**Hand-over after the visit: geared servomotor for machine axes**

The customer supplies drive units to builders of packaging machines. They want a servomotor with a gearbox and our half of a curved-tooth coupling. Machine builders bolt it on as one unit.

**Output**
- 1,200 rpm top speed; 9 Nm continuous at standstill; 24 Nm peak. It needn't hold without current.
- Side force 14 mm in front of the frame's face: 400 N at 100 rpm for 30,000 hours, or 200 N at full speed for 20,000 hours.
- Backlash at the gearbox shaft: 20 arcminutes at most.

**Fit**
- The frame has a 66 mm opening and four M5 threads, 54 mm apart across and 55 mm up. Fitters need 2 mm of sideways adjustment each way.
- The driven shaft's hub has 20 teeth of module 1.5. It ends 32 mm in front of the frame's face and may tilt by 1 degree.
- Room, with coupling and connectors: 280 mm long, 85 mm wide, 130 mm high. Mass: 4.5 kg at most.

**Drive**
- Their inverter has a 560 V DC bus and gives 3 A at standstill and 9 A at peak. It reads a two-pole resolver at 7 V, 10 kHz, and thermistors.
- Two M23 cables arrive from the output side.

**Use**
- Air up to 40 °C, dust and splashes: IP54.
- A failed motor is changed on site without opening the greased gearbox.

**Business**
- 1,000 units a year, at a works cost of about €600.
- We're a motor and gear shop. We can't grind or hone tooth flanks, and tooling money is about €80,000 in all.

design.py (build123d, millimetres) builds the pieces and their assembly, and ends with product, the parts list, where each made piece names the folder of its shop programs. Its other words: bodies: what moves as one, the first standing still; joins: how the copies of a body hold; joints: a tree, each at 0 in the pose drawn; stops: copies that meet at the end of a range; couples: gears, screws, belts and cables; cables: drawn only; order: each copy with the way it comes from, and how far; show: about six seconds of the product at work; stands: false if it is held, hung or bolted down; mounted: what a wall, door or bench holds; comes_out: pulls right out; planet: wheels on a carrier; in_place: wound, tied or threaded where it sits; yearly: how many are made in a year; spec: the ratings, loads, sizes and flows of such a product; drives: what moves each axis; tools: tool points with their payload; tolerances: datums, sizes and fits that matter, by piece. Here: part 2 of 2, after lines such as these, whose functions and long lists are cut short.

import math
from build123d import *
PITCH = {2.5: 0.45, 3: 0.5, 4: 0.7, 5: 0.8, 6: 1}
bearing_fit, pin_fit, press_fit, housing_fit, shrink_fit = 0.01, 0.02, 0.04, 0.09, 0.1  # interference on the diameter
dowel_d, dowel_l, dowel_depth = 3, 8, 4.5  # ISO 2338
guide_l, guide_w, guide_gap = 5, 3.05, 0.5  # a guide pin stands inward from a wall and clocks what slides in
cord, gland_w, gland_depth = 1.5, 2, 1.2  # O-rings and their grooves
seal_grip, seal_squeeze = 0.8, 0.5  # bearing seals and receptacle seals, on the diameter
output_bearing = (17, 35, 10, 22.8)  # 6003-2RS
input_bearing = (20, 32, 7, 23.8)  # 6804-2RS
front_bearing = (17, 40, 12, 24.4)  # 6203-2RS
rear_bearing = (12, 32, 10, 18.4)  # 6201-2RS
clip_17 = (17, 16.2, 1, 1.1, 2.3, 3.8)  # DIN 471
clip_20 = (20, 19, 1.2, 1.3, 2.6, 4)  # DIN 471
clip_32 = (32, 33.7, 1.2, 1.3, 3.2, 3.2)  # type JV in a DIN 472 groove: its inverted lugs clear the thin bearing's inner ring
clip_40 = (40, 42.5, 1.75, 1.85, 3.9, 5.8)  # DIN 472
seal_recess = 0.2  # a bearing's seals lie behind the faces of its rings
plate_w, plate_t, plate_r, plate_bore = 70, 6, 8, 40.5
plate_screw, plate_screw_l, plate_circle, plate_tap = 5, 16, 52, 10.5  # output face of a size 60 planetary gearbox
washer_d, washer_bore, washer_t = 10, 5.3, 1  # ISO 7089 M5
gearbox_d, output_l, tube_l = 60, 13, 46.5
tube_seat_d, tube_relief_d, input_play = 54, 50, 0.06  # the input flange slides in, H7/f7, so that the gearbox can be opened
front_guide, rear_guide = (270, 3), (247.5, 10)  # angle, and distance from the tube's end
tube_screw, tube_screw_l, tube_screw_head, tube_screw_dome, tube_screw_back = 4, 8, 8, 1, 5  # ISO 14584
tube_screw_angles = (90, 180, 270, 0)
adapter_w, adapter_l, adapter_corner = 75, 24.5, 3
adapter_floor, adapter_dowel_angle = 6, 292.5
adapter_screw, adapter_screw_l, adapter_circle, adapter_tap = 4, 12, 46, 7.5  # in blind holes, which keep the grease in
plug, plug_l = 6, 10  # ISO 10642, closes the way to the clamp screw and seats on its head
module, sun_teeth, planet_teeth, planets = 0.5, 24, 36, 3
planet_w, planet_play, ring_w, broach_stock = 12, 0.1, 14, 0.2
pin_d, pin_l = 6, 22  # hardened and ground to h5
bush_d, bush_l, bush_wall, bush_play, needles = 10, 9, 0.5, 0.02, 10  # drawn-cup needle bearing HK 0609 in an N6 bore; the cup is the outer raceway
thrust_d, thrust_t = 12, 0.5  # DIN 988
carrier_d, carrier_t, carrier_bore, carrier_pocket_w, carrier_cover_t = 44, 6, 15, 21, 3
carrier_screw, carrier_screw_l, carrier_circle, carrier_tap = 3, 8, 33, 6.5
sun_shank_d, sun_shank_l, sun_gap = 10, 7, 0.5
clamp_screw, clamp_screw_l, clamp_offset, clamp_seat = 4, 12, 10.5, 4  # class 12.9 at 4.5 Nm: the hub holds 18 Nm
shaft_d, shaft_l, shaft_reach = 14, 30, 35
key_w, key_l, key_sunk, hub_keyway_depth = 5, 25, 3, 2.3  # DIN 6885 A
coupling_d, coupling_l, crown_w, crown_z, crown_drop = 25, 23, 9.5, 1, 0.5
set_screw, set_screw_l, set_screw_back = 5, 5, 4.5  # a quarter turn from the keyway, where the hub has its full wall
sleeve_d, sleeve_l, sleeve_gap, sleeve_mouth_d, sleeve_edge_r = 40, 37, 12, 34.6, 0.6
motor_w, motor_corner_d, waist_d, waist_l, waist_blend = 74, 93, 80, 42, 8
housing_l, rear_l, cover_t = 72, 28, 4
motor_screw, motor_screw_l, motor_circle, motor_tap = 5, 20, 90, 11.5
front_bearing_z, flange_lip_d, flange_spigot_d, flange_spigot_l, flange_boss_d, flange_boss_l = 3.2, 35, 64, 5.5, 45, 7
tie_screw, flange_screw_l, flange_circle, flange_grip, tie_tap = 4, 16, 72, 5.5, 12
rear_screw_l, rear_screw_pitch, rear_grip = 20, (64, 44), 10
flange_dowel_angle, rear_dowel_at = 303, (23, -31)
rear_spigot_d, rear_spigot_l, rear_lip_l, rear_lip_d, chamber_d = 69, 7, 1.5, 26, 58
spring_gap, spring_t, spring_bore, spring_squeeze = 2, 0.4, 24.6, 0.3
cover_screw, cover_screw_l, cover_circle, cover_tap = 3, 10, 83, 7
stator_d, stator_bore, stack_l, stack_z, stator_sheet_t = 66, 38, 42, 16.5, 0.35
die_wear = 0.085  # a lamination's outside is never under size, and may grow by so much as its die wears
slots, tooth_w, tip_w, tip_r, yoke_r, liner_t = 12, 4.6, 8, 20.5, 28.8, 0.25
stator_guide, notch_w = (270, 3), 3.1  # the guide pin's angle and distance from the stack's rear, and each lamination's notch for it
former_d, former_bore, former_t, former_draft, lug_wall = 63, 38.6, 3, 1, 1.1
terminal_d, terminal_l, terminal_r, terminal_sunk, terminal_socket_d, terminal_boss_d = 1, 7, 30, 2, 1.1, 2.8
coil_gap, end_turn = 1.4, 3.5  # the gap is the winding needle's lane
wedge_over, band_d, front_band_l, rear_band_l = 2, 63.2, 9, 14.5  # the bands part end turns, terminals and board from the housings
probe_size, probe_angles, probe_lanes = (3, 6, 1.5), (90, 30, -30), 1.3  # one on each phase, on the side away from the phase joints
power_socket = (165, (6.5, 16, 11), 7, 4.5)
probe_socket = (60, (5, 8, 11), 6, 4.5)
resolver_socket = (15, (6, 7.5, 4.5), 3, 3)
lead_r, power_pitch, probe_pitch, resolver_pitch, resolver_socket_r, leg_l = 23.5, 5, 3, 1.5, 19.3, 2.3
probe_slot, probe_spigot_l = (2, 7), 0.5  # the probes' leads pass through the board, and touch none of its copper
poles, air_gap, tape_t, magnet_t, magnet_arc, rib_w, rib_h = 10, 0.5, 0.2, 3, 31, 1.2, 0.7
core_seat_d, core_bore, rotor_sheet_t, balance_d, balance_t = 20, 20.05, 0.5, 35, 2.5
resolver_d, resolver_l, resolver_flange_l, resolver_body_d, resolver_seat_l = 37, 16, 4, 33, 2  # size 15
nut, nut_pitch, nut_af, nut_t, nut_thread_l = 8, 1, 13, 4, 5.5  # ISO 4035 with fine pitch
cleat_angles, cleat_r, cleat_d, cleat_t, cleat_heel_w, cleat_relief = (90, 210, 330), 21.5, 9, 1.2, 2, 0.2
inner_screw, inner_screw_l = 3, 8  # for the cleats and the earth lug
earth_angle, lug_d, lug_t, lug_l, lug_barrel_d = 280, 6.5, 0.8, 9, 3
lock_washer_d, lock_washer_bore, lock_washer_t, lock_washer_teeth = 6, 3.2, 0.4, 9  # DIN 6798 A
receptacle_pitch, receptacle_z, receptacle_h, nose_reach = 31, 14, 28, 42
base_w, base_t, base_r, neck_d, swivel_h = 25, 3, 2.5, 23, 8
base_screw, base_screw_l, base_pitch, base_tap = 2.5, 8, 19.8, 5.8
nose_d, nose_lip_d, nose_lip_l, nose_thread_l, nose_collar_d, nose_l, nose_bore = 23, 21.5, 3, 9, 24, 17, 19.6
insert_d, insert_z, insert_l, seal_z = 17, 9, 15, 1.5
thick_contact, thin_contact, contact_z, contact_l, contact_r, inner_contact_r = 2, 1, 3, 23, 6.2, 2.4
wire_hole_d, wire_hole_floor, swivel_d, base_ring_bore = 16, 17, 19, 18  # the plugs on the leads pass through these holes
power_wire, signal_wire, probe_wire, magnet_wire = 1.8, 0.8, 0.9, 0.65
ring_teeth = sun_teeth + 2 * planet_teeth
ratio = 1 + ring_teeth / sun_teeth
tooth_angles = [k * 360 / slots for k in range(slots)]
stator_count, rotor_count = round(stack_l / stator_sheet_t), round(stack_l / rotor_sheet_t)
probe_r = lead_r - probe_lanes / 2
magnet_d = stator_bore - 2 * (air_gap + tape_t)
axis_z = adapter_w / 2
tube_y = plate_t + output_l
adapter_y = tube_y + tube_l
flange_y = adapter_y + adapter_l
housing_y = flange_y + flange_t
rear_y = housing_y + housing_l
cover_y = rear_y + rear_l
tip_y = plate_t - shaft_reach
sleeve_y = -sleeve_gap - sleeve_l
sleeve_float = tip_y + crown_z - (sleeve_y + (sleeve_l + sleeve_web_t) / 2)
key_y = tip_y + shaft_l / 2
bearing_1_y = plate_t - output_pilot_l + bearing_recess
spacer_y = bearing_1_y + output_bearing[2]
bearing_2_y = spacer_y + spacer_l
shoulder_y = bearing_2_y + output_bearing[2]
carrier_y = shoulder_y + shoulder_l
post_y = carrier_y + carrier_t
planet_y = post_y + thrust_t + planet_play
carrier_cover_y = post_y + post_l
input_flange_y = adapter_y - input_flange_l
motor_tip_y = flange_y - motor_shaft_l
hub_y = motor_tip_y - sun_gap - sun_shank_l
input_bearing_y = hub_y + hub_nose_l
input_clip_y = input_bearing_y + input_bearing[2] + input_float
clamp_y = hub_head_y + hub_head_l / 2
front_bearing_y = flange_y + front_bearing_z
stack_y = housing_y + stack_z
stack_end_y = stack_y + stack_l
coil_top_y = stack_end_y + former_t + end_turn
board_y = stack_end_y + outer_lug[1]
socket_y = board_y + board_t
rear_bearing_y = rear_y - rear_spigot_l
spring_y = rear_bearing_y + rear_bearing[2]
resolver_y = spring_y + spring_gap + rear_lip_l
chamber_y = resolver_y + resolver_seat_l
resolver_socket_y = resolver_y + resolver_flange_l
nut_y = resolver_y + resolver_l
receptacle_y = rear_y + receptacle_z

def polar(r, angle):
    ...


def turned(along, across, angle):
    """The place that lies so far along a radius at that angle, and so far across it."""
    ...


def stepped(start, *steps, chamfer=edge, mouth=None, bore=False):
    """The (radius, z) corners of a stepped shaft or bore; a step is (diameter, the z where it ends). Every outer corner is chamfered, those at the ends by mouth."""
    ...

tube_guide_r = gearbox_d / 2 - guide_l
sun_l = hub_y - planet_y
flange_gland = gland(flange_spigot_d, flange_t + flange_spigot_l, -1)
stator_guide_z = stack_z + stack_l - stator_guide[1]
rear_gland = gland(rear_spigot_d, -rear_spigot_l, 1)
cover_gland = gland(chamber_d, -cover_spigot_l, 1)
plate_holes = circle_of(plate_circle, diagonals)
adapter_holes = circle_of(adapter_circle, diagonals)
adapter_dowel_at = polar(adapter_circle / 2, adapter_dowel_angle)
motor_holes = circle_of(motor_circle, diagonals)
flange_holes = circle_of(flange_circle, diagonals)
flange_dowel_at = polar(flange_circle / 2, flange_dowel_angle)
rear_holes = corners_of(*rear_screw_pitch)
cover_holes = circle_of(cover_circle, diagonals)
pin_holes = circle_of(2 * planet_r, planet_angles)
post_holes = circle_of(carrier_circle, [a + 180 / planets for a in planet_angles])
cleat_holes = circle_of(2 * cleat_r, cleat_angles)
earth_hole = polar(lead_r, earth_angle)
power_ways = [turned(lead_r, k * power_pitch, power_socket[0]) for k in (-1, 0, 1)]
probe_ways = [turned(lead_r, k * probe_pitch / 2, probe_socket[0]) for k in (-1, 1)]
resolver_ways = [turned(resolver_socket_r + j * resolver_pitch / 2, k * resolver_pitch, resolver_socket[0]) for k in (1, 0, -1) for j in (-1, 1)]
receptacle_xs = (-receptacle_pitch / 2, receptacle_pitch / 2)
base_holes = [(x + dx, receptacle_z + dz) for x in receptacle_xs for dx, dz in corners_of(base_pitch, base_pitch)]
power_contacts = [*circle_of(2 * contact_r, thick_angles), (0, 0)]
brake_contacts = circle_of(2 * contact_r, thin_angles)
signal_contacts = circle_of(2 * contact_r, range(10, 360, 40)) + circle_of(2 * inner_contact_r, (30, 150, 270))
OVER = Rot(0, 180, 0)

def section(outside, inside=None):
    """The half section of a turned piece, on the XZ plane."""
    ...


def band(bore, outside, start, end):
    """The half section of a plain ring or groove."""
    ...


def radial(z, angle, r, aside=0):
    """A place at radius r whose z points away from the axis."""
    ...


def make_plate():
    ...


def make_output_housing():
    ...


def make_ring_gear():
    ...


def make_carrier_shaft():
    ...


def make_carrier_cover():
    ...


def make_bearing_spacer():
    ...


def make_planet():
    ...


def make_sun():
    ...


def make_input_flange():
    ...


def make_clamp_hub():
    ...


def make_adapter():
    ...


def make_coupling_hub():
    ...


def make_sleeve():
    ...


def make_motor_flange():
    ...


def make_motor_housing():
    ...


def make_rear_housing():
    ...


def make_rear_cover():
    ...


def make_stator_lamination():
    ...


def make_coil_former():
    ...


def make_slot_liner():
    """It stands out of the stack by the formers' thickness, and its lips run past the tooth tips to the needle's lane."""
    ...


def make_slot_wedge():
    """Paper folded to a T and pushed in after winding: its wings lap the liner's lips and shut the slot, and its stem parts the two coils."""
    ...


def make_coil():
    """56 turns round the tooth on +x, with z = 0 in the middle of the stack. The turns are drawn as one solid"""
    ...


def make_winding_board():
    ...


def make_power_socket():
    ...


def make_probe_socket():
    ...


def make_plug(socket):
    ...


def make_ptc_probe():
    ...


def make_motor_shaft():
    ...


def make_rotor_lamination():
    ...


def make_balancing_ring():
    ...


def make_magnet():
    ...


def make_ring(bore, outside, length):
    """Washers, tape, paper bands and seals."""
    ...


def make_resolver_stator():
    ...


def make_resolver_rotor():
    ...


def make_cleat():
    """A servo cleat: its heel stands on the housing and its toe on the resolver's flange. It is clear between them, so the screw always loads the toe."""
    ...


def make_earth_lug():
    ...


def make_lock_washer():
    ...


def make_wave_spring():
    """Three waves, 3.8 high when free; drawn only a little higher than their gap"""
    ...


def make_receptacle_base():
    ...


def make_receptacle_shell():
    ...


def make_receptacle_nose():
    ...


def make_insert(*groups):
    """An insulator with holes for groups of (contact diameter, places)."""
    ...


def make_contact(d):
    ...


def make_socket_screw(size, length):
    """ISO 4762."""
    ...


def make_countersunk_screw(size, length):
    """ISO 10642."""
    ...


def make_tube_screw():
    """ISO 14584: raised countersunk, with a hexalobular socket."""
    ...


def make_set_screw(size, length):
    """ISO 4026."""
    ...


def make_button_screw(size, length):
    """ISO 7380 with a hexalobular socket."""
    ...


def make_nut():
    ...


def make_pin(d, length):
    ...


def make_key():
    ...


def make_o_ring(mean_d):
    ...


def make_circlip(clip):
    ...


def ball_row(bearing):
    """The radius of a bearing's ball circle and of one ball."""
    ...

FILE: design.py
def make_inner_ring(bearing):
    bore, _, width, land = bearing
    row_r, ball_r = ball_row(bearing)
    with BuildPart() as part:
        revolve(section(stepped(0, (land, width), chamfer=0), stepped(0, (bore, width), bore=True)), Axis.Z)
        with Locations((0, 0, width / 2)):
            Torus(row_r, ball_r + 0.03, mode=Mode.SUBTRACT)
    return part.part


def make_outer_ring(bearing, recess=seal_recess):
    """With its seals and its row of balls; a deeper recess leaves room for a seal that is a piece by itself."""
    _, outside, width, land = bearing
    row_r, ball_r = ball_row(bearing)
    inside = [(seal_d(bearing), recess), (land + 0.4, recess + 0.6), (2 * row_r + ball_r, width - 1), (land + 0.4, width - seal_recess), (seal_d(bearing), width)]
    with BuildPart() as part:
        revolve(section(stepped(0, (outside, width)), stepped(0, *inside, chamfer=0, bore=True)), Axis.Z)
        with Locations((0, 0, width / 2)):
            Torus(row_r, ball_r)  # the balls as one ring
    return part.part


def seal_d(bearing):
    return bearing[1] - 0.22 * (bearing[1] - bearing[0])


def make_needle_bush():
    """The drawn cup with its two lips, and the needles."""
    race_d = bush_d - 2 * bush_wall
    needle_d = (race_d - pin_d - bush_play) / 2
    inside = stepped(0, (pin_d + 2 * bush_wall, 2 * bush_wall), (race_d, bush_l - 2 * bush_wall), (pin_d + 2 * bush_wall, bush_l), chamfer=0, bore=True)
    with BuildPart() as part:
        revolve(section(stepped(0, (bush_d, bush_l)), inside), Axis.Z)
        revolve(band(race_d - needle_d, race_d, 0, bush_l), Axis.Z)  # the cage
        with BuildSketch(Plane.XY.offset(2 * bush_wall)):
            with PolarLocations((race_d - needle_d) / 2, needles):
                Circle(needle_d / 2)
        extrude(amount=bush_l - 4 * bush_wall)
    return part.part


# Placing

AXIS = Location(Plane(origin=(0, 0, axis_z), x_dir=(-1, 0, 0), z_dir=(0, 1, 0)))
signal_x, power_x = receptacle_xs
base_z = axis_z + motor_w / 2


def at(y, place=(0, 0), turn=0):
    """On the axis at y, or beside it at a place as seen from the rear."""
    return AXIS * Pos(*place, y) * Rot(0, 0, turn)


def in_nose(x, depth, place=(0, 0)):
    """In the receptacle at x, so deep behind its tip, at a place as seen from the plug."""
    return at(receptacle_y - nose_reach + depth, (-x - place[0], motor_w / 2 + receptacle_h + place[1]))


def in_socket(socket, y, r):
    """Where a socket stands, and where its plug does."""
    angle, size, sunk, _ = socket
    return at(y, polar(r, angle), angle), at(y + size[2] - sunk, polar(r, angle), angle)


def middle(groove):
    return (groove[1] + groove[2]) / 2


if __name__ == "__main__":
    planet, needle_bush, planet_pin = make_planet(), make_needle_bush(), make_pin(pin_d, pin_l)
    thrust_washer, plate_washer = make_ring(pin_d + 0.1, thrust_d, thrust_t), make_ring(washer_bore, washer_d, washer_t)
    output_inner, output_outer = make_inner_ring(output_bearing), make_outer_ring(output_bearing, 1)
    output_seal = make_ring(output_bearing[3] + 0.4, seal_d(output_bearing) + seal_grip, 0.7)
    shaft_clip, dowel, guide_pin = make_circlip(clip_17), make_pin(dowel_d, dowel_l), make_pin(dowel_d, guide_l)
    stator_lamination, rotor_lamination, magnet = make_stator_lamination(), make_rotor_lamination(), make_magnet()
    coil, coil_former, slot_liner, slot_wedge, ptc_probe = make_coil(), make_coil_former(), make_slot_liner(), make_slot_wedge(), make_ptc_probe()
    terminal_pin, balancing_ring, cleat = make_pin(terminal_d, terminal_l), make_balancing_ring(), make_cleat()
    receptacle_base, receptacle_shell, receptacle_nose = make_receptacle_base(), make_receptacle_shell(), make_receptacle_nose()
    receptacle_seal, base_o_ring = make_ring(insert_d - seal_squeeze, nose_bore, insert_z + 2 - seal_z), make_o_ring(base_ring_bore + cord)
    power_contact, signal_contact = make_contact(thick_contact), make_contact(thin_contact)
    m5_plate, m5_motor = make_socket_screw(plate_screw, plate_screw_l), make_socket_screw(motor_screw, motor_screw_l)
    m4_adapter, m4_flange, m4_rear = make_socket_screw(adapter_screw, adapter_screw_l), make_socket_screw(tie_screw, flange_screw_l), make_socket_screw(tie_screw, rear_screw_l)
    m3_carrier, m3_cover = make_countersunk_screw(carrier_screw, carrier_screw_l), make_countersunk_screw(cover_screw, cover_screw_l)
    m3_inner, m2_base, m4_tube = make_socket_screw(inner_screw, inner_screw_l), make_button_screw(base_screw, base_screw_l), make_tube_screw()
    cleat_top_y = resolver_y + resolver_flange_l + cleat_t
    power_at, probe_at = in_socket(power_socket, socket_y, lead_r), in_socket(probe_socket, socket_y, lead_r)

    assembly = Compound(children=[
        at(0) * make_plate(),  # Plate-1
        *[at(-washer_t, p) * plate_washer for p in plate_holes],  # Plate washer
        *[at(-washer_t, p) * OVER * m5_plate for p in plate_holes],  # Plate screw
        at(plate_t) * make_output_housing(),  # Output housing-1
        *[place * output_outer for place in (at(bearing_1_y), at(shoulder_y) * OVER)],  # Output bearing outer ring
        *[place * Pos(0, 0, 0.3) * output_seal for place in (at(bearing_1_y), at(shoulder_y) * OVER)],  # Output bearing seal
        *[at(y) * output_inner for y in (bearing_1_y, bearing_2_y)],  # Output bearing inner ring
        at(spacer_y) * make_bearing_spacer(),  # Bearing spacer-1
        at(bearing_1_y - clip_17[2], turn=165) * shaft_clip,  # Output shaft circlip-1
        at(tip_y) * make_carrier_shaft(),  # Carrier shaft-1
        *[at(carrier_y, p) * planet_pin for p in pin_holes],  # Planet pin
        *[at(y, p) * thrust_washer for y in (post_y, carrier_cover_y - thrust_t) for p in pin_holes],  # Thrust washer
        *[at(planet_y + (planet_w - bush_l) / 2, p) * needle_bush for p in pin_holes],  # Needle bush
        *[at(planet_y, p, 180 / planet_teeth) * planet for p in pin_holes],  # Planet
        at(carrier_cover_y) * make_carrier_cover(),  # Carrier cover-1
        *[at(carrier_cover_y + carrier_cover_t, p) * m3_carrier for p in post_holes],  # Carrier screw
        at(tube_y) * make_ring_gear(),  # Ring gear-1
        AXIS * radial(tube_y + front_guide[1], front_guide[0], tube_guide_r) * guide_pin,  # Guide pin-1
        AXIS * radial(adapter_y - rear_guide[1], rear_guide[0], tube_guide_r) * guide_pin,  # Guide pin-2
        AXIS * radial(housing_y + stator_guide_z, stator_guide[0], motor_w / 2 - guide_l) * guide_pin,  # Guide pin-3
        at(planet_y) * make_sun(),  # Sun-1
        at(hub_y, turn=90) * make_clamp_hub(),  # Clamp hub-1
        AXIS * radial(clamp_y, 180, clamp_seat, -clamp_offset) * make_socket_screw(clamp_screw, clamp_screw_l),  # Clamp screw-1
        at(input_bearing_y - clip_20[2]) * make_circlip(clip_20),  # Hub circlip-1
        at(input_flange_y) * make_input_flange(),  # Input flange-1
        at(input_bearing_y) * make_outer_ring(input_bearing),  # Input bearing outer ring-1
        at(input_bearing_y) * make_inner_ring(input_bearing),  # Input bearing inner ring-1
        at(input_clip_y) * make_circlip(clip_32),  # Input flange circlip-1
        *[AXIS * radial(adapter_y - tube_screw_back, a, gearbox_d / 2) * m4_tube for a in tube_screw_angles],  # Tube screw
        at(adapter_y) * make_adapter(),  # Adapter-1
        *[at(adapter_y + adapter_floor, p) * m4_adapter for p in adapter_holes],  # Adapter screw
        AXIS * radial(clamp_y, 180, adapter_w / 2, -clamp_offset) * make_countersunk_screw(plug, plug_l),  # Access plug-1
        at(adapter_y - dowel_depth, adapter_dowel_at) * dowel,  # Dowel-1
        at(housing_y + dowel_depth - dowel_l, flange_dowel_at) * dowel,  # Dowel-2
        at(rear_y - dowel_depth, rear_dowel_at) * dowel,  # Dowel-3
        AXIS * radial(key_y, 270, shaft_d / 2 - key_sunk) * make_key(),  # Key-1
        at(tip_y, turn=270) * make_coupling_hub(),  # Coupling hub-1
        AXIS * radial(tip_y + coupling_l - set_screw_back, 180, (shaft_d - bearing_fit) / 2 + set_screw_l) * make_set_screw(set_screw, set_screw_l),  # Set screw-1
        at(sleeve_y + sleeve_l / 2, turn=270) * make_sleeve(),  # Sleeve-1
        at(flange_y) * make_motor_flange(),  # Motor flange-1
        *[at(housing_y, p) * m5_motor for p in motor_holes],  # Motor screw
        *[at(housing_y - flange_grip, p) * OVER * m4_flange for p in flange_holes],  # Flange screw
        at(flange_y + middle(flange_gland)) * make_o_ring(flange_spigot_d - gland_depth),  # Flange O-ring-1
        at(front_bearing_y) * make_outer_ring(front_bearing),  # Front bearing outer ring-1
        at(front_bearing_y) * make_inner_ring(front_bearing),  # Front bearing inner ring-1
        at(front_bearing_y - clip_40[2]) * make_circlip(clip_40),  # Motor flange circlip-1
        at(front_bearing_y - clip_17[2]) * shaft_clip,  # Motor shaft circlip-1
        at(housing_y) * make_motor_housing(),  # Motor housing-1
        *[at(stack_y + k * stator_sheet_t) * stator_lamination for k in range(stator_count)],  # Stator lamination
        *[place * coil_former for place in (at(stack_y) * OVER, at(stack_end_y))],  # Coil former
        *[at(stack_y - former_t, turn=a + 180 / slots) * slot_liner for a in tooth_angles],  # Slot liner
        *[at(stack_y + stack_l / 2, turn=a) * coil for a in tooth_angles],  # Coil
        *[at(stack_y - former_t - wedge_over, turn=a + 180 / slots) * slot_wedge for a in tooth_angles],  # Slot wedge
        *[at(coil_top_y - terminal_sunk, polar(terminal_r, a)) * terminal_pin for a in tooth_angles],  # Terminal pin
        *[at(coil_top_y, polar(probe_r, a), a) * ptc_probe for a in probe_angles],  # PTC probe
        at(board_y) * make_winding_board(),  # Winding board-1
        at(stack_y - front_band_l) * make_ring(band_d, band_d + 2 * liner_t, front_band_l),  # Front insulating band-1
        at(stack_end_y) * make_ring(band_d, band_d + 2 * liner_t, rear_band_l),  # Rear insulating band-1
        power_at[0] * make_power_socket(),  # Power socket-1
        power_at[1] * make_plug(power_socket),  # Power plug-1
        probe_at[0] * make_probe_socket(),  # Probe socket-1
        probe_at[1] * make_plug(probe_socket),  # Probe plug-1
        in_socket(resolver_socket, resolver_socket_y, resolver_socket_r)[1] * make_plug(resolver_socket),  # Resolver plug-1
        at(motor_tip_y) * make_motor_shaft(),  # Motor shaft-1
        *[at(stack_y + k * rotor_sheet_t) * rotor_lamination for k in range(rotor_count)],  # Rotor lamination
        *[at(y) * balancing_ring for y in (stack_y - balance_t, stack_end_y)],  # Balancing ring
        *[at(stack_y, turn=k * 360 / poles) * magnet for k in range(poles)],  # Magnet
        at(stack_y) * make_ring(magnet_d, magnet_d + 2 * tape_t, stack_l),  # Rotor tape-1
        at(rear_bearing_y) * make_outer_ring(rear_bearing),  # Rear bearing outer ring-1
        at(rear_bearing_y) * make_inner_ring(rear_bearing),  # Rear bearing inner ring-1
        at(spring_y - spring_squeeze / 2) * make_wave_spring(),  # Wave spring-1
        at(rear_y) * make_rear_housing(),  # Rear housing-1
        at(rear_y + middle(rear_gland)) * make_o_ring(rear_spigot_d - gland_depth),  # Rear O-ring-1
        *[at(rear_y + rear_grip, p) * m4_rear for p in rear_holes],  # Rear screw
        at(resolver_y) * make_resolver_stator(),  # Resolver stator-1
        at(resolver_y) * make_resolver_rotor(),  # Resolver rotor-1
        at(nut_y) * make_nut(),  # Resolver nut-1
        *[at(chamber_y, polar(cleat_r, a), a) * cleat for a in cleat_angles],  # Resolver cleat
        *[at(cleat_top_y, p) * m3_inner for p in cleat_holes],  # Cleat screw
        at(chamber_y, earth_hole, earth_angle - 10) * make_earth_lug(),  # Earth lug-1
        at(chamber_y + lug_t, earth_hole) * make_lock_washer(),  # Earth lock washer-1
        at(chamber_y + lug_t + lock_washer_t, earth_hole) * m3_inner,  # Earth screw-1
        at(cover_y) * make_rear_cover(),  # Rear cover-1
        at(cover_y + middle(cover_gland)) * make_o_ring(chamber_d - gland_depth),  # Cover O-ring-1
        *[at(cover_y + cover_t, p) * m3_cover for p in cover_holes],  # Cover screw
        *[Pos(x, receptacle_y, base_z + gland_depth / 2) * base_o_ring for x in receptacle_xs],  # Base O-ring
        *[Pos(x, receptacle_y, base_z) * receptacle_base for x in receptacle_xs],  # Receptacle base
        *[Pos(x, rear_y + z, base_z + base_t) * m2_base for x, z in base_holes],  # Base screw
        *[Pos(x, receptacle_y, base_z) * receptacle_shell for x in receptacle_xs],  # Receptacle shell
        *[in_nose(x, 0) * receptacle_nose for x in receptacle_xs],  # Receptacle nose
        in_nose(signal_x, seal_z) * receptacle_seal,  # Signal seal ring-1
        in_nose(power_x, seal_z) * receptacle_seal,  # Power seal ring-1
        in_nose(signal_x, insert_z) * make_insert((thin_contact, signal_contacts)),  # Signal insert-1
        in_nose(power_x, insert_z) * make_insert((thick_contact, power_contacts), (thin_contact, brake_contacts)),  # Power insert-1
        *[in_nose(signal_x, contact_z, p) * signal_contact for p in signal_contacts],  # Signal contact
        *[in_nose(power_x, contact_z, p) * signal_contact for p in brake_contacts],  # Brake contact
        *[in_nose(power_x, contact_z, p) * power_contact for p in power_contacts],  # Power contact
    ])


# The product

def copies(name, count):
    return [f"{name}-{k}" for k in range(1, count + 1)]


def made(name, material, finish):
    return {name: {"folder": name.lower().replace(" ", "_"), "material": material, "finish": finish}}


def bought(what, finish, material, grams, **more):
    return {"bought": what, "finish": finish, "material": material, "grams": grams, **more}


def standard(what, finish="zinc steel", **more):
    return {"bought": what, "finish": finish, **more}


def circlip(what, grams):
    return bought(f"circlip {what}", "blackened steel", "spring steel", grams, flexible=True)


def o_ring(seat_d):
    return standard(f"ORING {seat_d - 2 * cord:g}x{cord}", "black rubber", material="rubber FKM")


def world(y, place=(0, 0)):
    """A point at y, at a place as seen from the rear."""
    return [-place[0], y, axis_z + place[1]]


FRONT, REAR, ABOVE, BELOW, RIGHT = [0, -1, 0], [0, 1, 0], [0, 0, 1], [0, 0, -1], [1, 0, 0]


def put(names, side=None, travel=None):
    return {"put": [names] if isinstance(names, str) else names, **({"from": side, "travel": travel} if side else {})}


def rings(name, k=1):
    return [f"{name} bearing outer ring-{k}", f"{name} bearing inner ring-{k}"]


def wire(d, colour, *points):
    """A lead through (point, direction) pairs."""
    return {"d": d, "finish": f"{colour} plastic" if colour != "copper" else colour, "through": [["frame", list(p), list(way)] for p, way in points]}


def outward(angle):
    return [-polar(1, angle)[0], 0, polar(1, angle)[1]]


def from_contact(x, place, down, bend):
    """The start of a lead: from the back of its contact, round the elbow and down through the base, at a place beside the hole's axis."""
    start = [x + place[0], receptacle_y - nose_reach + contact_z + contact_l, base_z + receptacle_h + place[1]]
    down_x, down_y, level = x + down[0], receptacle_y + down[1], start[2] - 0.4 * place[1]
    return [(start, REAR), ([down_x, down_y - bend, level], REAR), ([down_x, down_y, level - bend], BELOW), ([down_x, down_y, axis_z + chamber_d / 2], BELOW)]


def plug_lead(d, colour, x, place, down, way, plug_y, slack):
    """From a contact to its way in a plug. It bows out to the rear, which gives the length to draw the plug."""
    bend = 3.3 * d
    points = from_contact(x, place, down, bend)
    end = Vector(world(plug_y + bend + slack, way))
    heading = Vector(end.X - points[-1][0][0], 0, end.Z - points[-1][0][2]).normalized()
    straight = [(world(plug_y + slack, way), FRONT)] if slack else []
    return wire(d, colour, *points, (end - heading * bend, heading), *straight, (world(plug_y, way), FRONT))


def plug_top(socket, y):
    return y + socket[1][2] + socket[3]


def earth_lead():
    """It passes outside the power plug's leads and over a cleat."""
    way = polar(1, earth_angle - 100)
    mouth = (earth_hole[0] + lug_l * way[0], earth_hole[1] + lug_l * way[1])
    round_the_wall = [(world(receptacle_y + 2.5, polar(chamber_d / 2 - gap, a)), outward(a + 90)) for gap, a in ((1.5, power_socket[0] - 10), (1.5, power_socket[0] + 20), (3, cleat_angles[1] + 5))]
    return wire(power_wire, "green", *from_contact(power_x, power_contacts[3], (1, -1), 3.3 * power_wire), *round_the_wall, (world(chamber_y + lug_barrel_d / 2, mouth), [way[0], 0, -way[1]]))


def on_the_coils(r, angle, side):
    """A point of a probe's lead on the end turns, which runs toward larger or smaller angles."""
    return world(coil_top_y + probe_wire / 2, polar(r, angle)), outward(angle + 90 * side)


def probe_end(r, angle, side, heading):
    """Where the lead in the lane at r meets one end of a probe."""
    return world(coil_top_y + probe_wire / 2, turned(r, side * probe_size[1] / 2, angle)), outward(angle + 90 * heading)


def probe_lead(way, side, angle):
    """From the probe socket through the board to the probe on one side of it."""
    return wire(probe_wire, "white", (world(socket_y - probe_spigot_l, way), FRONT), on_the_coils(lead_r, probe_socket[0] + 11.5 * side, side), probe_end(lead_r, angle, -side, side))


def probe_link(r, start, end):
    return wire(probe_wire, "white", probe_end(r, start, -1, -1), on_the_coils(r, (start + end) / 2, -1), probe_end(r, end, 1, -1))


def coil_end(angle):
    """From a coil's end turn to its terminal pin."""
    y = coil_top_y + magnet_wire / 2
    return wire(magnet_wire, "copper", (world(y, polar(yoke_r - 2.5, angle)), outward(angle)), (world(y, polar(terminal_r - terminal_d / 2, angle)), outward(angle)))


def coil_bridge(angle):
    """The wire runs on unbroken from one coil of a pair to the other."""
    y = stack_y - former_t - end_turn - magnet_wire / 2
    return wire(magnet_wire, "copper", *((world(y, polar(yoke_r - 2, a)), outward(a + 90)) for a in (angle, angle + 360 / slots)))


STEEL, ALLOY, CASE_STEEL, ALUMINIUM = "steel C45", "alloy steel 42CrMo4", "case-hardening steel 16MnCr5", "aluminium 6061-T6"
# The laminations are fully annealed and insulated from each other, and each core is stacked to its length
STATOR_STEEL, ROTOR_STEEL = "electrical steel M270-35A", "electrical steel M400-50A"
POWER_CONNECTOR = "keyed 3-way board socket and latching crimp plug, pitch 5, 630 V 10 A, 150 C"
PROBE_CONNECTOR = "keyed 2-way crimp socket and latching plug, pitch 3, fully shrouded, 150 C"
RECEPTACLE = "M23 x 1 angled swivel receptacle with flange, 630 V 20 A, IP67"
RESOLVER = "hollow-shaft resolver size 15, two poles, 7 V 10 kHz"
stator_sheets, rotor_sheets, magnets, coils = copies("Stator lamination", stator_count), copies("Rotor lamination", rotor_count), copies("Magnet", poles), copies("Coil", slots)
terminal_pins, planet_pins, thrust_washers = copies("Terminal pin", slots), copies("Planet pin", planets), copies("Thrust washer", 2 * planets)
signal_pins, brake_pins, power_pins = copies("Signal contact", len(signal_contacts)), copies("Brake contact", len(brake_contacts)), copies("Power contact", len(power_contacts))
stall_torque, peak_torque, motor_rpm, efficiency = 1.9, 5, 6000, 0.97

product = {
    "name": "Geared servo actuator",
    "yearly": 1000,
    "pieces": {
        **made("Plate", "stainless steel 304", "stainless steel"),
        **made("Output housing", ALUMINIUM, "aluminium"),
        **made("Ring gear", ALLOY, "blackened steel"),
        **made("Carrier shaft", ALLOY, "steel"),
        **made("Carrier cover", STEEL, "steel"),
        **made("Bearing spacer", "free-cutting steel 11SMnPb30", "steel"),
        **made("Planet", CASE_STEEL, "steel"),
        **made("Sun", CASE_STEEL, "steel"),
        **made("Clamp hub", ALLOY, "steel"),
        **made("Input flange", ALUMINIUM, "aluminium"),
        **made("Adapter", ALUMINIUM, "aluminium"),
        **made("Coupling hub", STEEL, "steel"),
        **made("Sleeve", "PA6", "#dedbcf plastic"),
        **made("Motor flange", ALUMINIUM, "black paint"),
        **made("Motor housing", ALUMINIUM, "black paint"),
        **made("Rear housing", ALUMINIUM, "black paint"),
        **made("Rear cover", ALUMINIUM, "black paint"),
        **made("Stator lamination", STATOR_STEEL, "steel"),
        **made("Rotor lamination", ROTOR_STEEL, "steel"),
        **made("Coil former", "PPS-GF40", "black plastic"),
        **made("Winding board", "FR4", "green plastic"),
        **made("Motor shaft", STEEL, "steel"),
        **made("Balancing ring", "brass C360", "brass"),
        "Coil": bought("enamelled copper wire 0.6 mm, class H, 56 turns, 0.4 ohm", "copper", "copper", 16.5),
        "Slot liner": bought("aramid slot paper 0.25 mm", "#e8dcb0 plastic", "card", 0.3),
        "Slot wedge": bought("aramid slot paper 0.25 mm, folded to a T", "#e8dcb0 plastic", "card", 0.3),
        "Front insulating band": bought("aramid paper tube 63 x 0.25 x 9", "#e8dcb0 plastic", "card", 0.4),
        "Rear insulating band": bought("aramid paper tube 63 x 0.25 x 14.5", "#e8dcb0 plastic", "card", 0.7),
        "Power socket": bought(POWER_CONNECTOR, "white plastic", "PPS-GF40", 1.5),
        "Power plug": bought(POWER_CONNECTOR, "white plastic", "PPS-GF40", 1.2),
        "Probe socket": bought(PROBE_CONNECTOR, "black plastic", "PPS-GF40", 0.5),
        "Probe plug": bought(PROBE_CONNECTOR, "black plastic", "PPS-GF40", 0.4),
        "Resolver plug": bought(RESOLVER, "white plastic", "PPS-GF40", 0.2),
        "Terminal pin": bought("tinned terminal pin 1 x 7", "zinc steel", "brass C260", 0.05),
        "PTC probe": bought("PTC winding probe 140 C, DIN 44082, reinforced insulation 4 kV on bead and leads", "white plastic", "bakelite", 0.1),
        "Magnet": bought("NdFeB arc magnet N38UH 42 x 10 x 3, nickel-plated", "chrome", "steel", 8.5),

        "Rotor tape": bought("resin-bonded glass banding tape 0.2 mm", "#d8cf9a plastic", "fabric", 1.8),
        "Resolver stator": bought(RESOLVER, "steel", "steel", 48),
        "Resolver rotor": bought(RESOLVER, "copper", "steel", 22),
        "Resolver cleat": bought("servo cleat for M3", "stainless steel", "stainless steel 303", 1),
        "Earth lug": bought("crimp ring lug M3, 1 mm2", "zinc steel", "copper", 0.6),
        "Earth lock washer": bought("toothed lock washer DIN 6798 A 3.2", "zinc steel", "spring steel", 0.05),
        "Wave spring": bought("wave spring 31.4 x 24.6 x 0.4, free height 3.8, 89 N at 2 mm", "blackened steel", "spring steel", 1, flexible=True),
        "Receptacle base": bought(RECEPTACLE, "black paint", "zinc", 18),
        "Receptacle shell": bought(RECEPTACLE, "black paint", "zinc", 45),
        "Receptacle nose": bought(RECEPTACLE, "chrome", "zinc", 15),
        "Signal seal ring": bought(RECEPTACLE, "#47602c rubber", "rubber FKM", 1),
        "Power seal ring": bought(RECEPTACLE, "#7d2620 rubber", "rubber FKM", 1),
        "Signal insert": bought(RECEPTACLE, "#b39a72 plastic", "PBT-GF30 V0", 3),
        "Power insert": bought(RECEPTACLE, "black plastic", "PBT-GF30 V0", 3),
        "Signal contact": bought(RECEPTACLE, "gold", "brass C360", 0.15),
        "Brake contact": bought(RECEPTACLE, "gold", "brass C360", 0.15),
        "Power contact": bought(RECEPTACLE, "gold", "brass C360", 0.6),
        **{f"{place} bearing {ring} ring": standard(f"BEARING {number}", "steel")
           for place, number in (("Output", 6003), ("Input", 6804), ("Front", 6203), ("Rear", 6201)) for ring in ("outer", "inner")},
        "Output bearing seal": bought("2RS lip seal of bearing 6003", "black rubber", "rubber NBR", 0.4),
        "Needle bush": bought("drawn-cup needle roller bearing HK 0609, 6x10x9", "steel", "bearing steel 100Cr6", 2.4),
        "Planet pin": bought("hardened and ground bearing pin 6 h5 x 22, 60 HRC", "steel", "bearing steel 100Cr6", 4.8),
        "Thrust washer": bought("hardened shim washer DIN 988 6x12x0.5", "steel", "spring steel", 0.3),
        "Output shaft circlip": circlip("DIN 471 17x1", 0.8),
        "Motor shaft circlip": circlip("DIN 471 17x1", 0.8),
        "Hub circlip": circlip("DIN 471 20x1.2", 1.3),
        "Input flange circlip": circlip("JV 32x1.2, inverted lugs", 2.2),
        "Motor flange circlip": circlip("DIN 472 40x1.75", 4.7),
        "Key": bought("parallel key DIN 6885 A 5x5x25", "steel", STEEL, 4.7),
        "Guide pin": standard(f"ISO2338 {dowel_d}x{guide_l}", "steel"),
        "Dowel": standard(f"ISO2338 {dowel_d}x{dowel_l}", "steel"),
        "Flange O-ring": o_ring(flange_spigot_d),
        "Rear O-ring": o_ring(rear_spigot_d),
        "Cover O-ring": o_ring(chamber_d),
        "Base O-ring": o_ring(base_ring_bore + 2 * cord),
        "Plate washer": standard(f"ISO7089 M{plate_screw}"),
        "Plate screw": standard(f"ISO4762 M{plate_screw}x{plate_screw_l}"),
        "Motor screw": standard(f"ISO4762 M{motor_screw}x{motor_screw_l}"),
        "Adapter screw": standard(f"ISO4762 M{adapter_screw}x{adapter_screw_l}"),
        "Clamp screw": standard(f"ISO4762 M{clamp_screw}x{clamp_screw_l}", "blackened steel"),
        "Flange screw": standard(f"ISO4762 M{tie_screw}x{flange_screw_l}"),
        "Rear screw": standard(f"ISO4762 M{tie_screw}x{rear_screw_l}"),
        "Cleat screw": standard(f"ISO4762 M{inner_screw}x{inner_screw_l}"),
        "Earth screw": standard(f"ISO4762 M{inner_screw}x{inner_screw_l}"),
        "Base screw": standard(f"ISO7380 M{base_screw}x{base_screw_l}", "blackened steel"),
        "Carrier screw": standard(f"ISO10642 M{carrier_screw}x{carrier_screw_l}", "blackened steel"),
        "Cover screw": standard(f"ISO10642 M{cover_screw}x{cover_screw_l}", "blackened steel"),
        "Tube screw": bought(f"hexalobular raised countersunk screw ISO 14584 M{tube_screw}x{tube_screw_l}", "blackened steel", "bolt steel 23MnB4", 1, threads=[
            {"male": True, "d": tube_screw, "pitch": PITCH[tube_screw], "from": [0, 0, (tube_screw - tube_screw_head) / 2], "to": [0, 0, -tube_screw_l]}]),
        "Access plug": standard(f"ISO10642 M{plug}x{plug_l}", "blackened steel"),
        "Set screw": standard(f"ISO4026 M{set_screw}x{set_screw_l}", "blackened steel"),
        "Resolver nut": standard(f"ISO4035 M{nut}x{nut_pitch}"),
    },
    "bodies": {
        "frame": ["Plate-1"],
        "output": ["Carrier shaft-1", *copies("Output bearing inner ring", 2), "Bearing spacer-1", "Output shaft circlip-1", *planet_pins, *thrust_washers,
                   "Carrier cover-1", *copies("Carrier screw", planets), "Key-1", "Coupling hub-1", "Set screw-1"],
        "sleeve": ["Sleeve-1"],
        **{f"planet {k}": [f"Planet-{k}", f"Needle bush-{k}"] for k in range(1, planets + 1)},
        "rotor": ["Motor shaft-1", *rotor_sheets, *copies("Balancing ring", 2), *magnets, "Rotor tape-1", "Front bearing inner ring-1", "Motor shaft circlip-1",
                  "Rear bearing inner ring-1", "Resolver rotor-1", "Resolver nut-1", "Clamp hub-1", "Clamp screw-1", "Input bearing inner ring-1", "Hub circlip-1", "Sun-1"],
    },
    "joins": [
        ["Output housing-1", "Ring gear-1", "press"], ["Guide pin-1", "Ring gear-1", "press"], ["Guide pin-2", "Ring gear-1", "press"], ["Guide pin-3", "Motor housing-1", "press"],
        *[[f"Needle bush-{k}", f"Planet-{k}", "press"] for k in range(1, planets + 1)],
        *[[f"Output bearing outer ring-{k}", "Output housing-1", "press"] for k in (1, 2)],
        *[[f"Output bearing inner ring-{k}", "Carrier shaft-1", "press"] for k in (1, 2)],
        *[[f"Output bearing seal-{k}", f"Output bearing outer ring-{k}", "press"] for k in (1, 2)],  # snapped into a groove by the bearing's maker
        *[[pin, "Carrier shaft-1", "press"] for pin in planet_pins],
        ["Input bearing inner ring-1", "Clamp hub-1", "press"],
        ["Sun-1", "Clamp hub-1", "press"], ["Clamp hub-1", "Motor shaft-1", "clamp"],
        ["Dowel-1", "Input flange-1", "press"], ["Dowel-2", "Motor housing-1", "press"], ["Dowel-3", "Motor housing-1", "press"],
        ["Front bearing outer ring-1", "Motor flange-1", "press"], ["Front bearing inner ring-1", "Motor shaft-1", "press"], ["Rear bearing inner ring-1", "Motor shaft-1", "press"],
        *[[a, b, "glue"] for a, b in zip(stator_sheets, stator_sheets[1:])],
        *[[sheet, "Motor housing-1", "press"] for sheet in stator_sheets],  # shrunk into the housing, which is warmed to 180 C for it
        # The wound stator is impregnated, and that resin bonds formers, papers and coils into one; the resin isn't drawn
        ["Coil former-1", stator_sheets[0], "glue"], ["Coil former-2", stator_sheets[-1], "glue"],
        *[[coil_name, "Coil former-2", "tie"] for coil_name in coils],
        *[[f"Slot wedge-{k}", f"Slot liner-{k}", "glue"] for k in range(1, slots + 1)],
        ["Front insulating band-1", "Coil former-1", "glue"], ["Rear insulating band-1", "Coil former-2", "glue"],
        ["Power socket-1", "Winding board-1", "solder"], ["Probe socket-1", "Winding board-1", "glue"],
        *[[pin, "Coil former-2", "glue"] for pin in terminal_pins],
        *[[pin, "Winding board-1", "solder"] for pin in terminal_pins],
        *[[f"PTC probe-{k}", coils[tooth_angles.index(a % 360)], "glue"] for k, a in enumerate(probe_angles, 1)],
        *[[piece, "Motor shaft-1", "glue"] for piece in rotor_sheets + copies("Balancing ring", 2)],
        # Each magnet's main bond is to the whole stack of laminations, 350 mm2 between two ribs; only its bonds to the end ring and the tape are listed
        *[[magnet_name, other, "glue"] for magnet_name in magnets for other in ("Balancing ring-1", "Rotor tape-1")],
    ],
    "joints": [
        {"name": "output", "type": "hinge", "on": "frame", "moves": "output", "at": world(spacer_y), "axis": FRONT},
        {"name": "rotor", "type": "hinge", "on": "frame", "moves": "rotor", "at": world(stack_y), "axis": FRONT},
        *[{"name": f"planet {k}", "type": "hinge", "on": "output", "moves": f"planet {k}", "at": world(planet_y + planet_w / 2, p), "axis": FRONT} for k, p in enumerate(pin_holes, 1)],
        # The sleeve is held on by the driven shaft's hub, which belongs to the machine, as the coupling's guard does. It also tilts by 1 degree
        {"name": "sleeve", "type": "slide", "on": "output", "moves": "sleeve", "at": world(tip_y), "axis": FRONT, "range": [-sleeve_float, 20], "comes_out": True},
    ],
    "stops": [{"joint": "sleeve", "at": -sleeve_float, "between": ["Sleeve-1", "Coupling hub-1"]}],
    "couples": [
        {"follows": "rotor", "drive": "output", "ratio": ratio, "between": ["Sun-1", "Planet-1"], "planet": True},
        *[{"follows": f"planet {k}", "drive": "output", "ratio": -ring_teeth / planet_teeth, "between": [f"Planet-{k}", "Ring gear-1"], "planet": True} for k in range(1, planets + 1)],
    ],
    "drives": [{"joint": "output", "by": ["Coil-1", "Magnet-1"], "rated": round(stall_torque * ratio * efficiency), "peak": round(peak_torque * ratio * efficiency),
                "speed": motor_rpm * 6 / ratio, "brake": False}],
    # It lifts no weight: its loads are the torque and the side force under spec
    "tools": [{"on": "Sleeve-1", "at": world(sleeve_y), "payload_kg": 0}],
    # Supply: a fused inverter in its own cabinet, on a 560 V DC bus, gives 3 A at stall and 9 A at peak; its safe-torque-off input is the stop circuit.
    # Power receptacle (right): V, W and U, 0.75 mm2, end in the power plug, whose socket is on the winding board; the centre contact goes to the earth lug.
    # The four thin contacts are kept for a brake.
    # Earth: the lug bears on bare metal, and the housings meet on unpainted faces and are screwed together.
    # Winding: six pairs of coils on twelve terminal pins; the board joins two pairs in series for each phase, and the phases in star.
    # A phase has 1.6 ohm cold; at stall torque the warm winding loses 60 W and stays near 115 C in air of 40 C.
    # Signal receptacle (left): through the resolver plug, the inverter gives 7 V 10 kHz 50 mA to the excitation pair and reads the sine and cosine pairs.
    # Through the probe plug its thermistor input, 2.5 V 1 mA, reads the three PTC probes in series; their return lead runs through the middle probe's sleeve.
    "cables": [
        *[plug_lead(power_wire, colour, power_x, power_contacts[k], down, way, plug_top(power_socket, socket_y), slack) for way, (k, down, slack, colour) in zip(power_ways, (
            (2, (-3, 4.5), 0, "brown"), (0, (-0.5, 6), 2, "grey"), (1, (3.5, 3), 5, "black")))],
        earth_lead(),
        *[plug_lead(signal_wire, colour, signal_x, signal_contacts[k], down, way, plug_top(resolver_socket, resolver_socket_y), slack) for way, (k, down, slack, colour) in zip(resolver_ways, (
            (6, (0, 3), 0, "red"), (5, (-1.5, 3), 0, "black"), (11, (0, 4.3), 1, "yellow"), (4, (-1.5, 4.3), 1, "blue"), (2, (0, 5.6), 2, "orange"), (3, (-1.5, 5.6), 2, "grey")))],
        *[plug_lead(probe_wire, "white", signal_x, signal_contacts[k], down, way, plug_top(probe_socket, socket_y), 1.5) for way, (k, down) in zip(probe_ways, ((7, (2.5, 3.5)), (8, (5, 3.5))))],
        probe_lead(probe_ways[1], 1, probe_angles[0]),
        probe_link(lead_r - probe_lanes, *probe_angles[:2]),
        probe_link(lead_r - probe_lanes, *probe_angles[1:]),
        probe_link(lead_r, *probe_angles[1:]),
        probe_lead(probe_ways[0], -1, probe_angles[1]),
        *[coil_end(a) for a in tooth_angles],
        *[coil_bridge(a) for a in tooth_angles[::2]],
    ],
    "order": [
        *[{"group": f"planet {k}", "steps": [put(f"Planet-{k}"), put(f"Needle bush-{k}", REAR, 15)]} for k in range(1, planets + 1)],
        {"group": "carrier", "steps": [
            put("Carrier shaft-1"), put(planet_pins, REAR, 30), put(thrust_washers[:planets], REAR, 25), *[put(f"@planet {k}", REAR, 25) for k in range(1, planets + 1)],
            put(thrust_washers[planets:], REAR, 10), put("Carrier cover-1", REAR, 10), put(copies("Carrier screw", planets), REAR, 15)]},
        {"group": "tube", "steps": [put("Ring gear-1"), put("Guide pin-1", outward(front_guide[0]), 10), put("Guide pin-2", outward(rear_guide[0]), 10)]},
        # The output bearings come with their seals in
        *[{"group": f"output bearing {k}", "steps": [put(rings("Output", k)), put(f"Output bearing seal-{k}", side, 5)]} for k, side in ((1, FRONT), (2, REAR))],
        {"group": "input unit", "steps": [
            put("Input flange-1"), put(rings("Input"), REAR, 20), put("Input flange circlip-1", REAR, 12), put("Clamp hub-1", REAR, 25), put("Hub circlip-1", FRONT, 15),
            put("Sun-1", FRONT, 15), put("Clamp screw-1", RIGHT, 30), put("Dowel-1", REAR, 12)]},
        {"group": "board", "steps": [put("Winding board-1"), put("Power socket-1", REAR, 10)]},
        # The sheets are glued, and cured under load on pins through their peg slots. The finished stator is tested at 1.8 kV and impregnated, with its sockets capped
        {"group": "stator", "steps": [
            put(stator_sheets[0]), *[put(sheet, REAR, 5) for sheet in stator_sheets[1:]], put("Coil former-1", FRONT, 10), put("Coil former-2", REAR, 10),
            put(copies("Slot liner", slots), REAR, 60), put(terminal_pins, REAR, 10), {"put": coils, "in_place": "wound"}, put(copies("Slot wedge", slots), REAR, 65),
            put(copies("PTC probe", len(probe_angles)), REAR, 10), put("@board", REAR, 10), put("Probe socket-1", REAR, 10),
            put("Front insulating band-1", FRONT, 12), put("Rear insulating band-1", REAR, 25)]},
        # The rotor is balanced once its tape has cured
        {"group": "rotor", "steps": [
            put("Motor shaft-1"), *[put(piece, REAR, 90) for piece in ("Balancing ring-1", *rotor_sheets)],
            *[put(magnet_name, outward(k * 360 / poles), 10) for k, magnet_name in enumerate(magnets)],
            put("Balancing ring-2", REAR, 55), {"put": ["Rotor tape-1"], "in_place": "wound"}, put(rings("Rear"), REAR, 40)]},
        {"group": "flange with rotor", "steps": [
            put("Motor flange-1"), put(rings("Front"), FRONT, 25), put("Motor flange circlip-1", FRONT, 10), put("Flange O-ring-1", REAR, 10),
            put("@rotor", REAR, 55), put("Motor shaft circlip-1", FRONT, 40)]},
        {"group": "rear end", "steps": [put("Rear housing-1"), put("Rear O-ring-1", FRONT, 10), put("Wave spring-1", FRONT, 20)]},
        {"group": "cover", "steps": [put("Rear cover-1"), put("Cover O-ring-1", FRONT, 10)]},
        # Each receptacle is wired on the bench, and its leads go down through the base with their plugs on; base and head are put apart, for the screws under the head
        {"group": "signal head", "steps": [
            put("Receptacle shell-1"), put("Receptacle nose-1", FRONT, 15), put("Signal insert-1", FRONT, 30), put("Signal seal ring-1", FRONT, 15), put(signal_pins, FRONT, 30)]},
        {"group": "power head", "steps": [
            put("Receptacle shell-2"), put("Receptacle nose-2", FRONT, 15), put("Power insert-1", FRONT, 30), put("Power seal ring-1", FRONT, 15), put(power_pins + brake_pins, FRONT, 30)]},
        {"group": "motor", "steps": [
            put("Motor housing-1"), put("Dowel-2", FRONT, 12), put("Dowel-3", REAR, 12), put("Guide pin-3", outward(stator_guide[0]), 10), put("@stator", REAR, 70),
            put("@flange with rotor", FRONT, 110), put(copies("Flange screw", 4), FRONT, 30), put("@rear end", REAR, 45), put(copies("Rear screw", 4), REAR, 45),
            put(["Resolver stator-1", "Resolver rotor-1"], REAR, 30), put("Resolver nut-1", REAR, 15),
            # The resolver's stator is turned to the electrical zero before its cleats are tightened
            put(copies("Resolver cleat", len(cleat_angles)), REAR, 30), put(copies("Cleat screw", len(cleat_angles)), REAR, 30),
            put("Earth lug-1", REAR, 30), put("Earth lock washer-1", REAR, 30), put("Earth screw-1", REAR, 30),
            put(copies("Base O-ring", 2), ABOVE, 10), put(copies("Receptacle base", 2), ABOVE, 10), put(copies("Base screw", len(base_holes)), ABOVE, 25),
            put("@signal head", ABOVE, 15), put("@power head", ABOVE, 15), put(["Power plug-1", "Probe plug-1", "Resolver plug-1"], REAR, 25),
            put("@cover", REAR, 15), put(copies("Cover screw", 4), REAR, 15)]},
        # The spacer is threaded on the carrier's shaft, and the front bearing is pressed home by both its rings at once
        put("Output housing-1"), put("@output bearing 2", REAR, 20), put("@carrier", REAR, 65),
        put("Bearing spacer-1", FRONT, 50), put("@output bearing 1", FRONT, 45), put("Output shaft circlip-1", FRONT, 40),
        put("@tube", REAR, 40), put("@input unit", REAR, 40), *[put(f"Tube screw-{k}", outward(a), 15) for k, a in enumerate(tube_screw_angles, 1)],
        put("Adapter-1", REAR, 30), put(copies("Adapter screw", 4), REAR, 40),
        # The motor screws are laid in from the waist and turned with a ball-end key; then the clamp screw is tightened through the plug's hole
        put("@motor", REAR, 40), {"put": copies("Motor screw", 2), "path": [[0, 22, 0], [0, 0, 20]]}, {"put": copies("Motor screw", 4)[2:], "path": [[0, 22, 0], [0, 0, -20]]},
        put("Access plug-1", RIGHT, 15),
        put("Plate-1", FRONT, 45), put(copies("Plate washer", 4), FRONT, 10), put(copies("Plate screw", 4), FRONT, 25),
        put("Key-1", BELOW, 10), put("Coupling hub-1", FRONT, 30), put("Set screw-1", RIGHT, 10), put("Sleeve-1", FRONT, 25),
    ],
    "show": [{"move": {"output": 360}, "seconds": 2.5}, {"move": {"output": 270}, "seconds": 0.8}, {"move": {"output": 180}, "seconds": 0.8}, {"move": {"output": 0}, "seconds": 1.9}],
    "stands": False,
    "mounted": ["Plate-1"],
    # The sun's press fit carries the motor's torque, and the output housing's the whole output torque and the motor's weight
    # The stator's shrink fit holds it and passes its heat on, also when the housing is hot
    "tolerances": {
        "Output housing": {"features": [{"at": [(tube_seat_d + housing_fit) / 2, 0, output_l + output_bearing[2] / 2], "size": "js7"}]},
        "Clamp hub": {"features": [{"at": [0, 0, sun_shank_l / 2], "size": "H7"}]},
        "Sun": {"features": [{"at": [(sun_shank_d + press_fit) / 2, 0, sun_l + sun_shank_l / 2], "size": "h6"}]},
        "Motor housing": {"features": [{"at": [stator_d / 2, 0, stack_z + stack_l / 2], "size": "js7"}]},
        "Stator lamination": {"features": [{"at": [(stator_d + shrink_fit) / 2, 0, stator_sheet_t / 2], "size": [0, die_wear]}]},
    },
    "spec": {
        "grams": 3400,  # an estimate: 2.1 kg motor, 1 kg gearbox, plate and coupling
        "size": [cover_y + cover_t - sleeve_y, adapter_w, None],
        "volts": 560,
        "loads": [{"joint": "output", "newton_metres": round(peak_torque * ratio * efficiency)}, {"on": "Coupling hub-1", "newtons": 400, "way": BELOW, "at": world(key_y)}],
    },
}
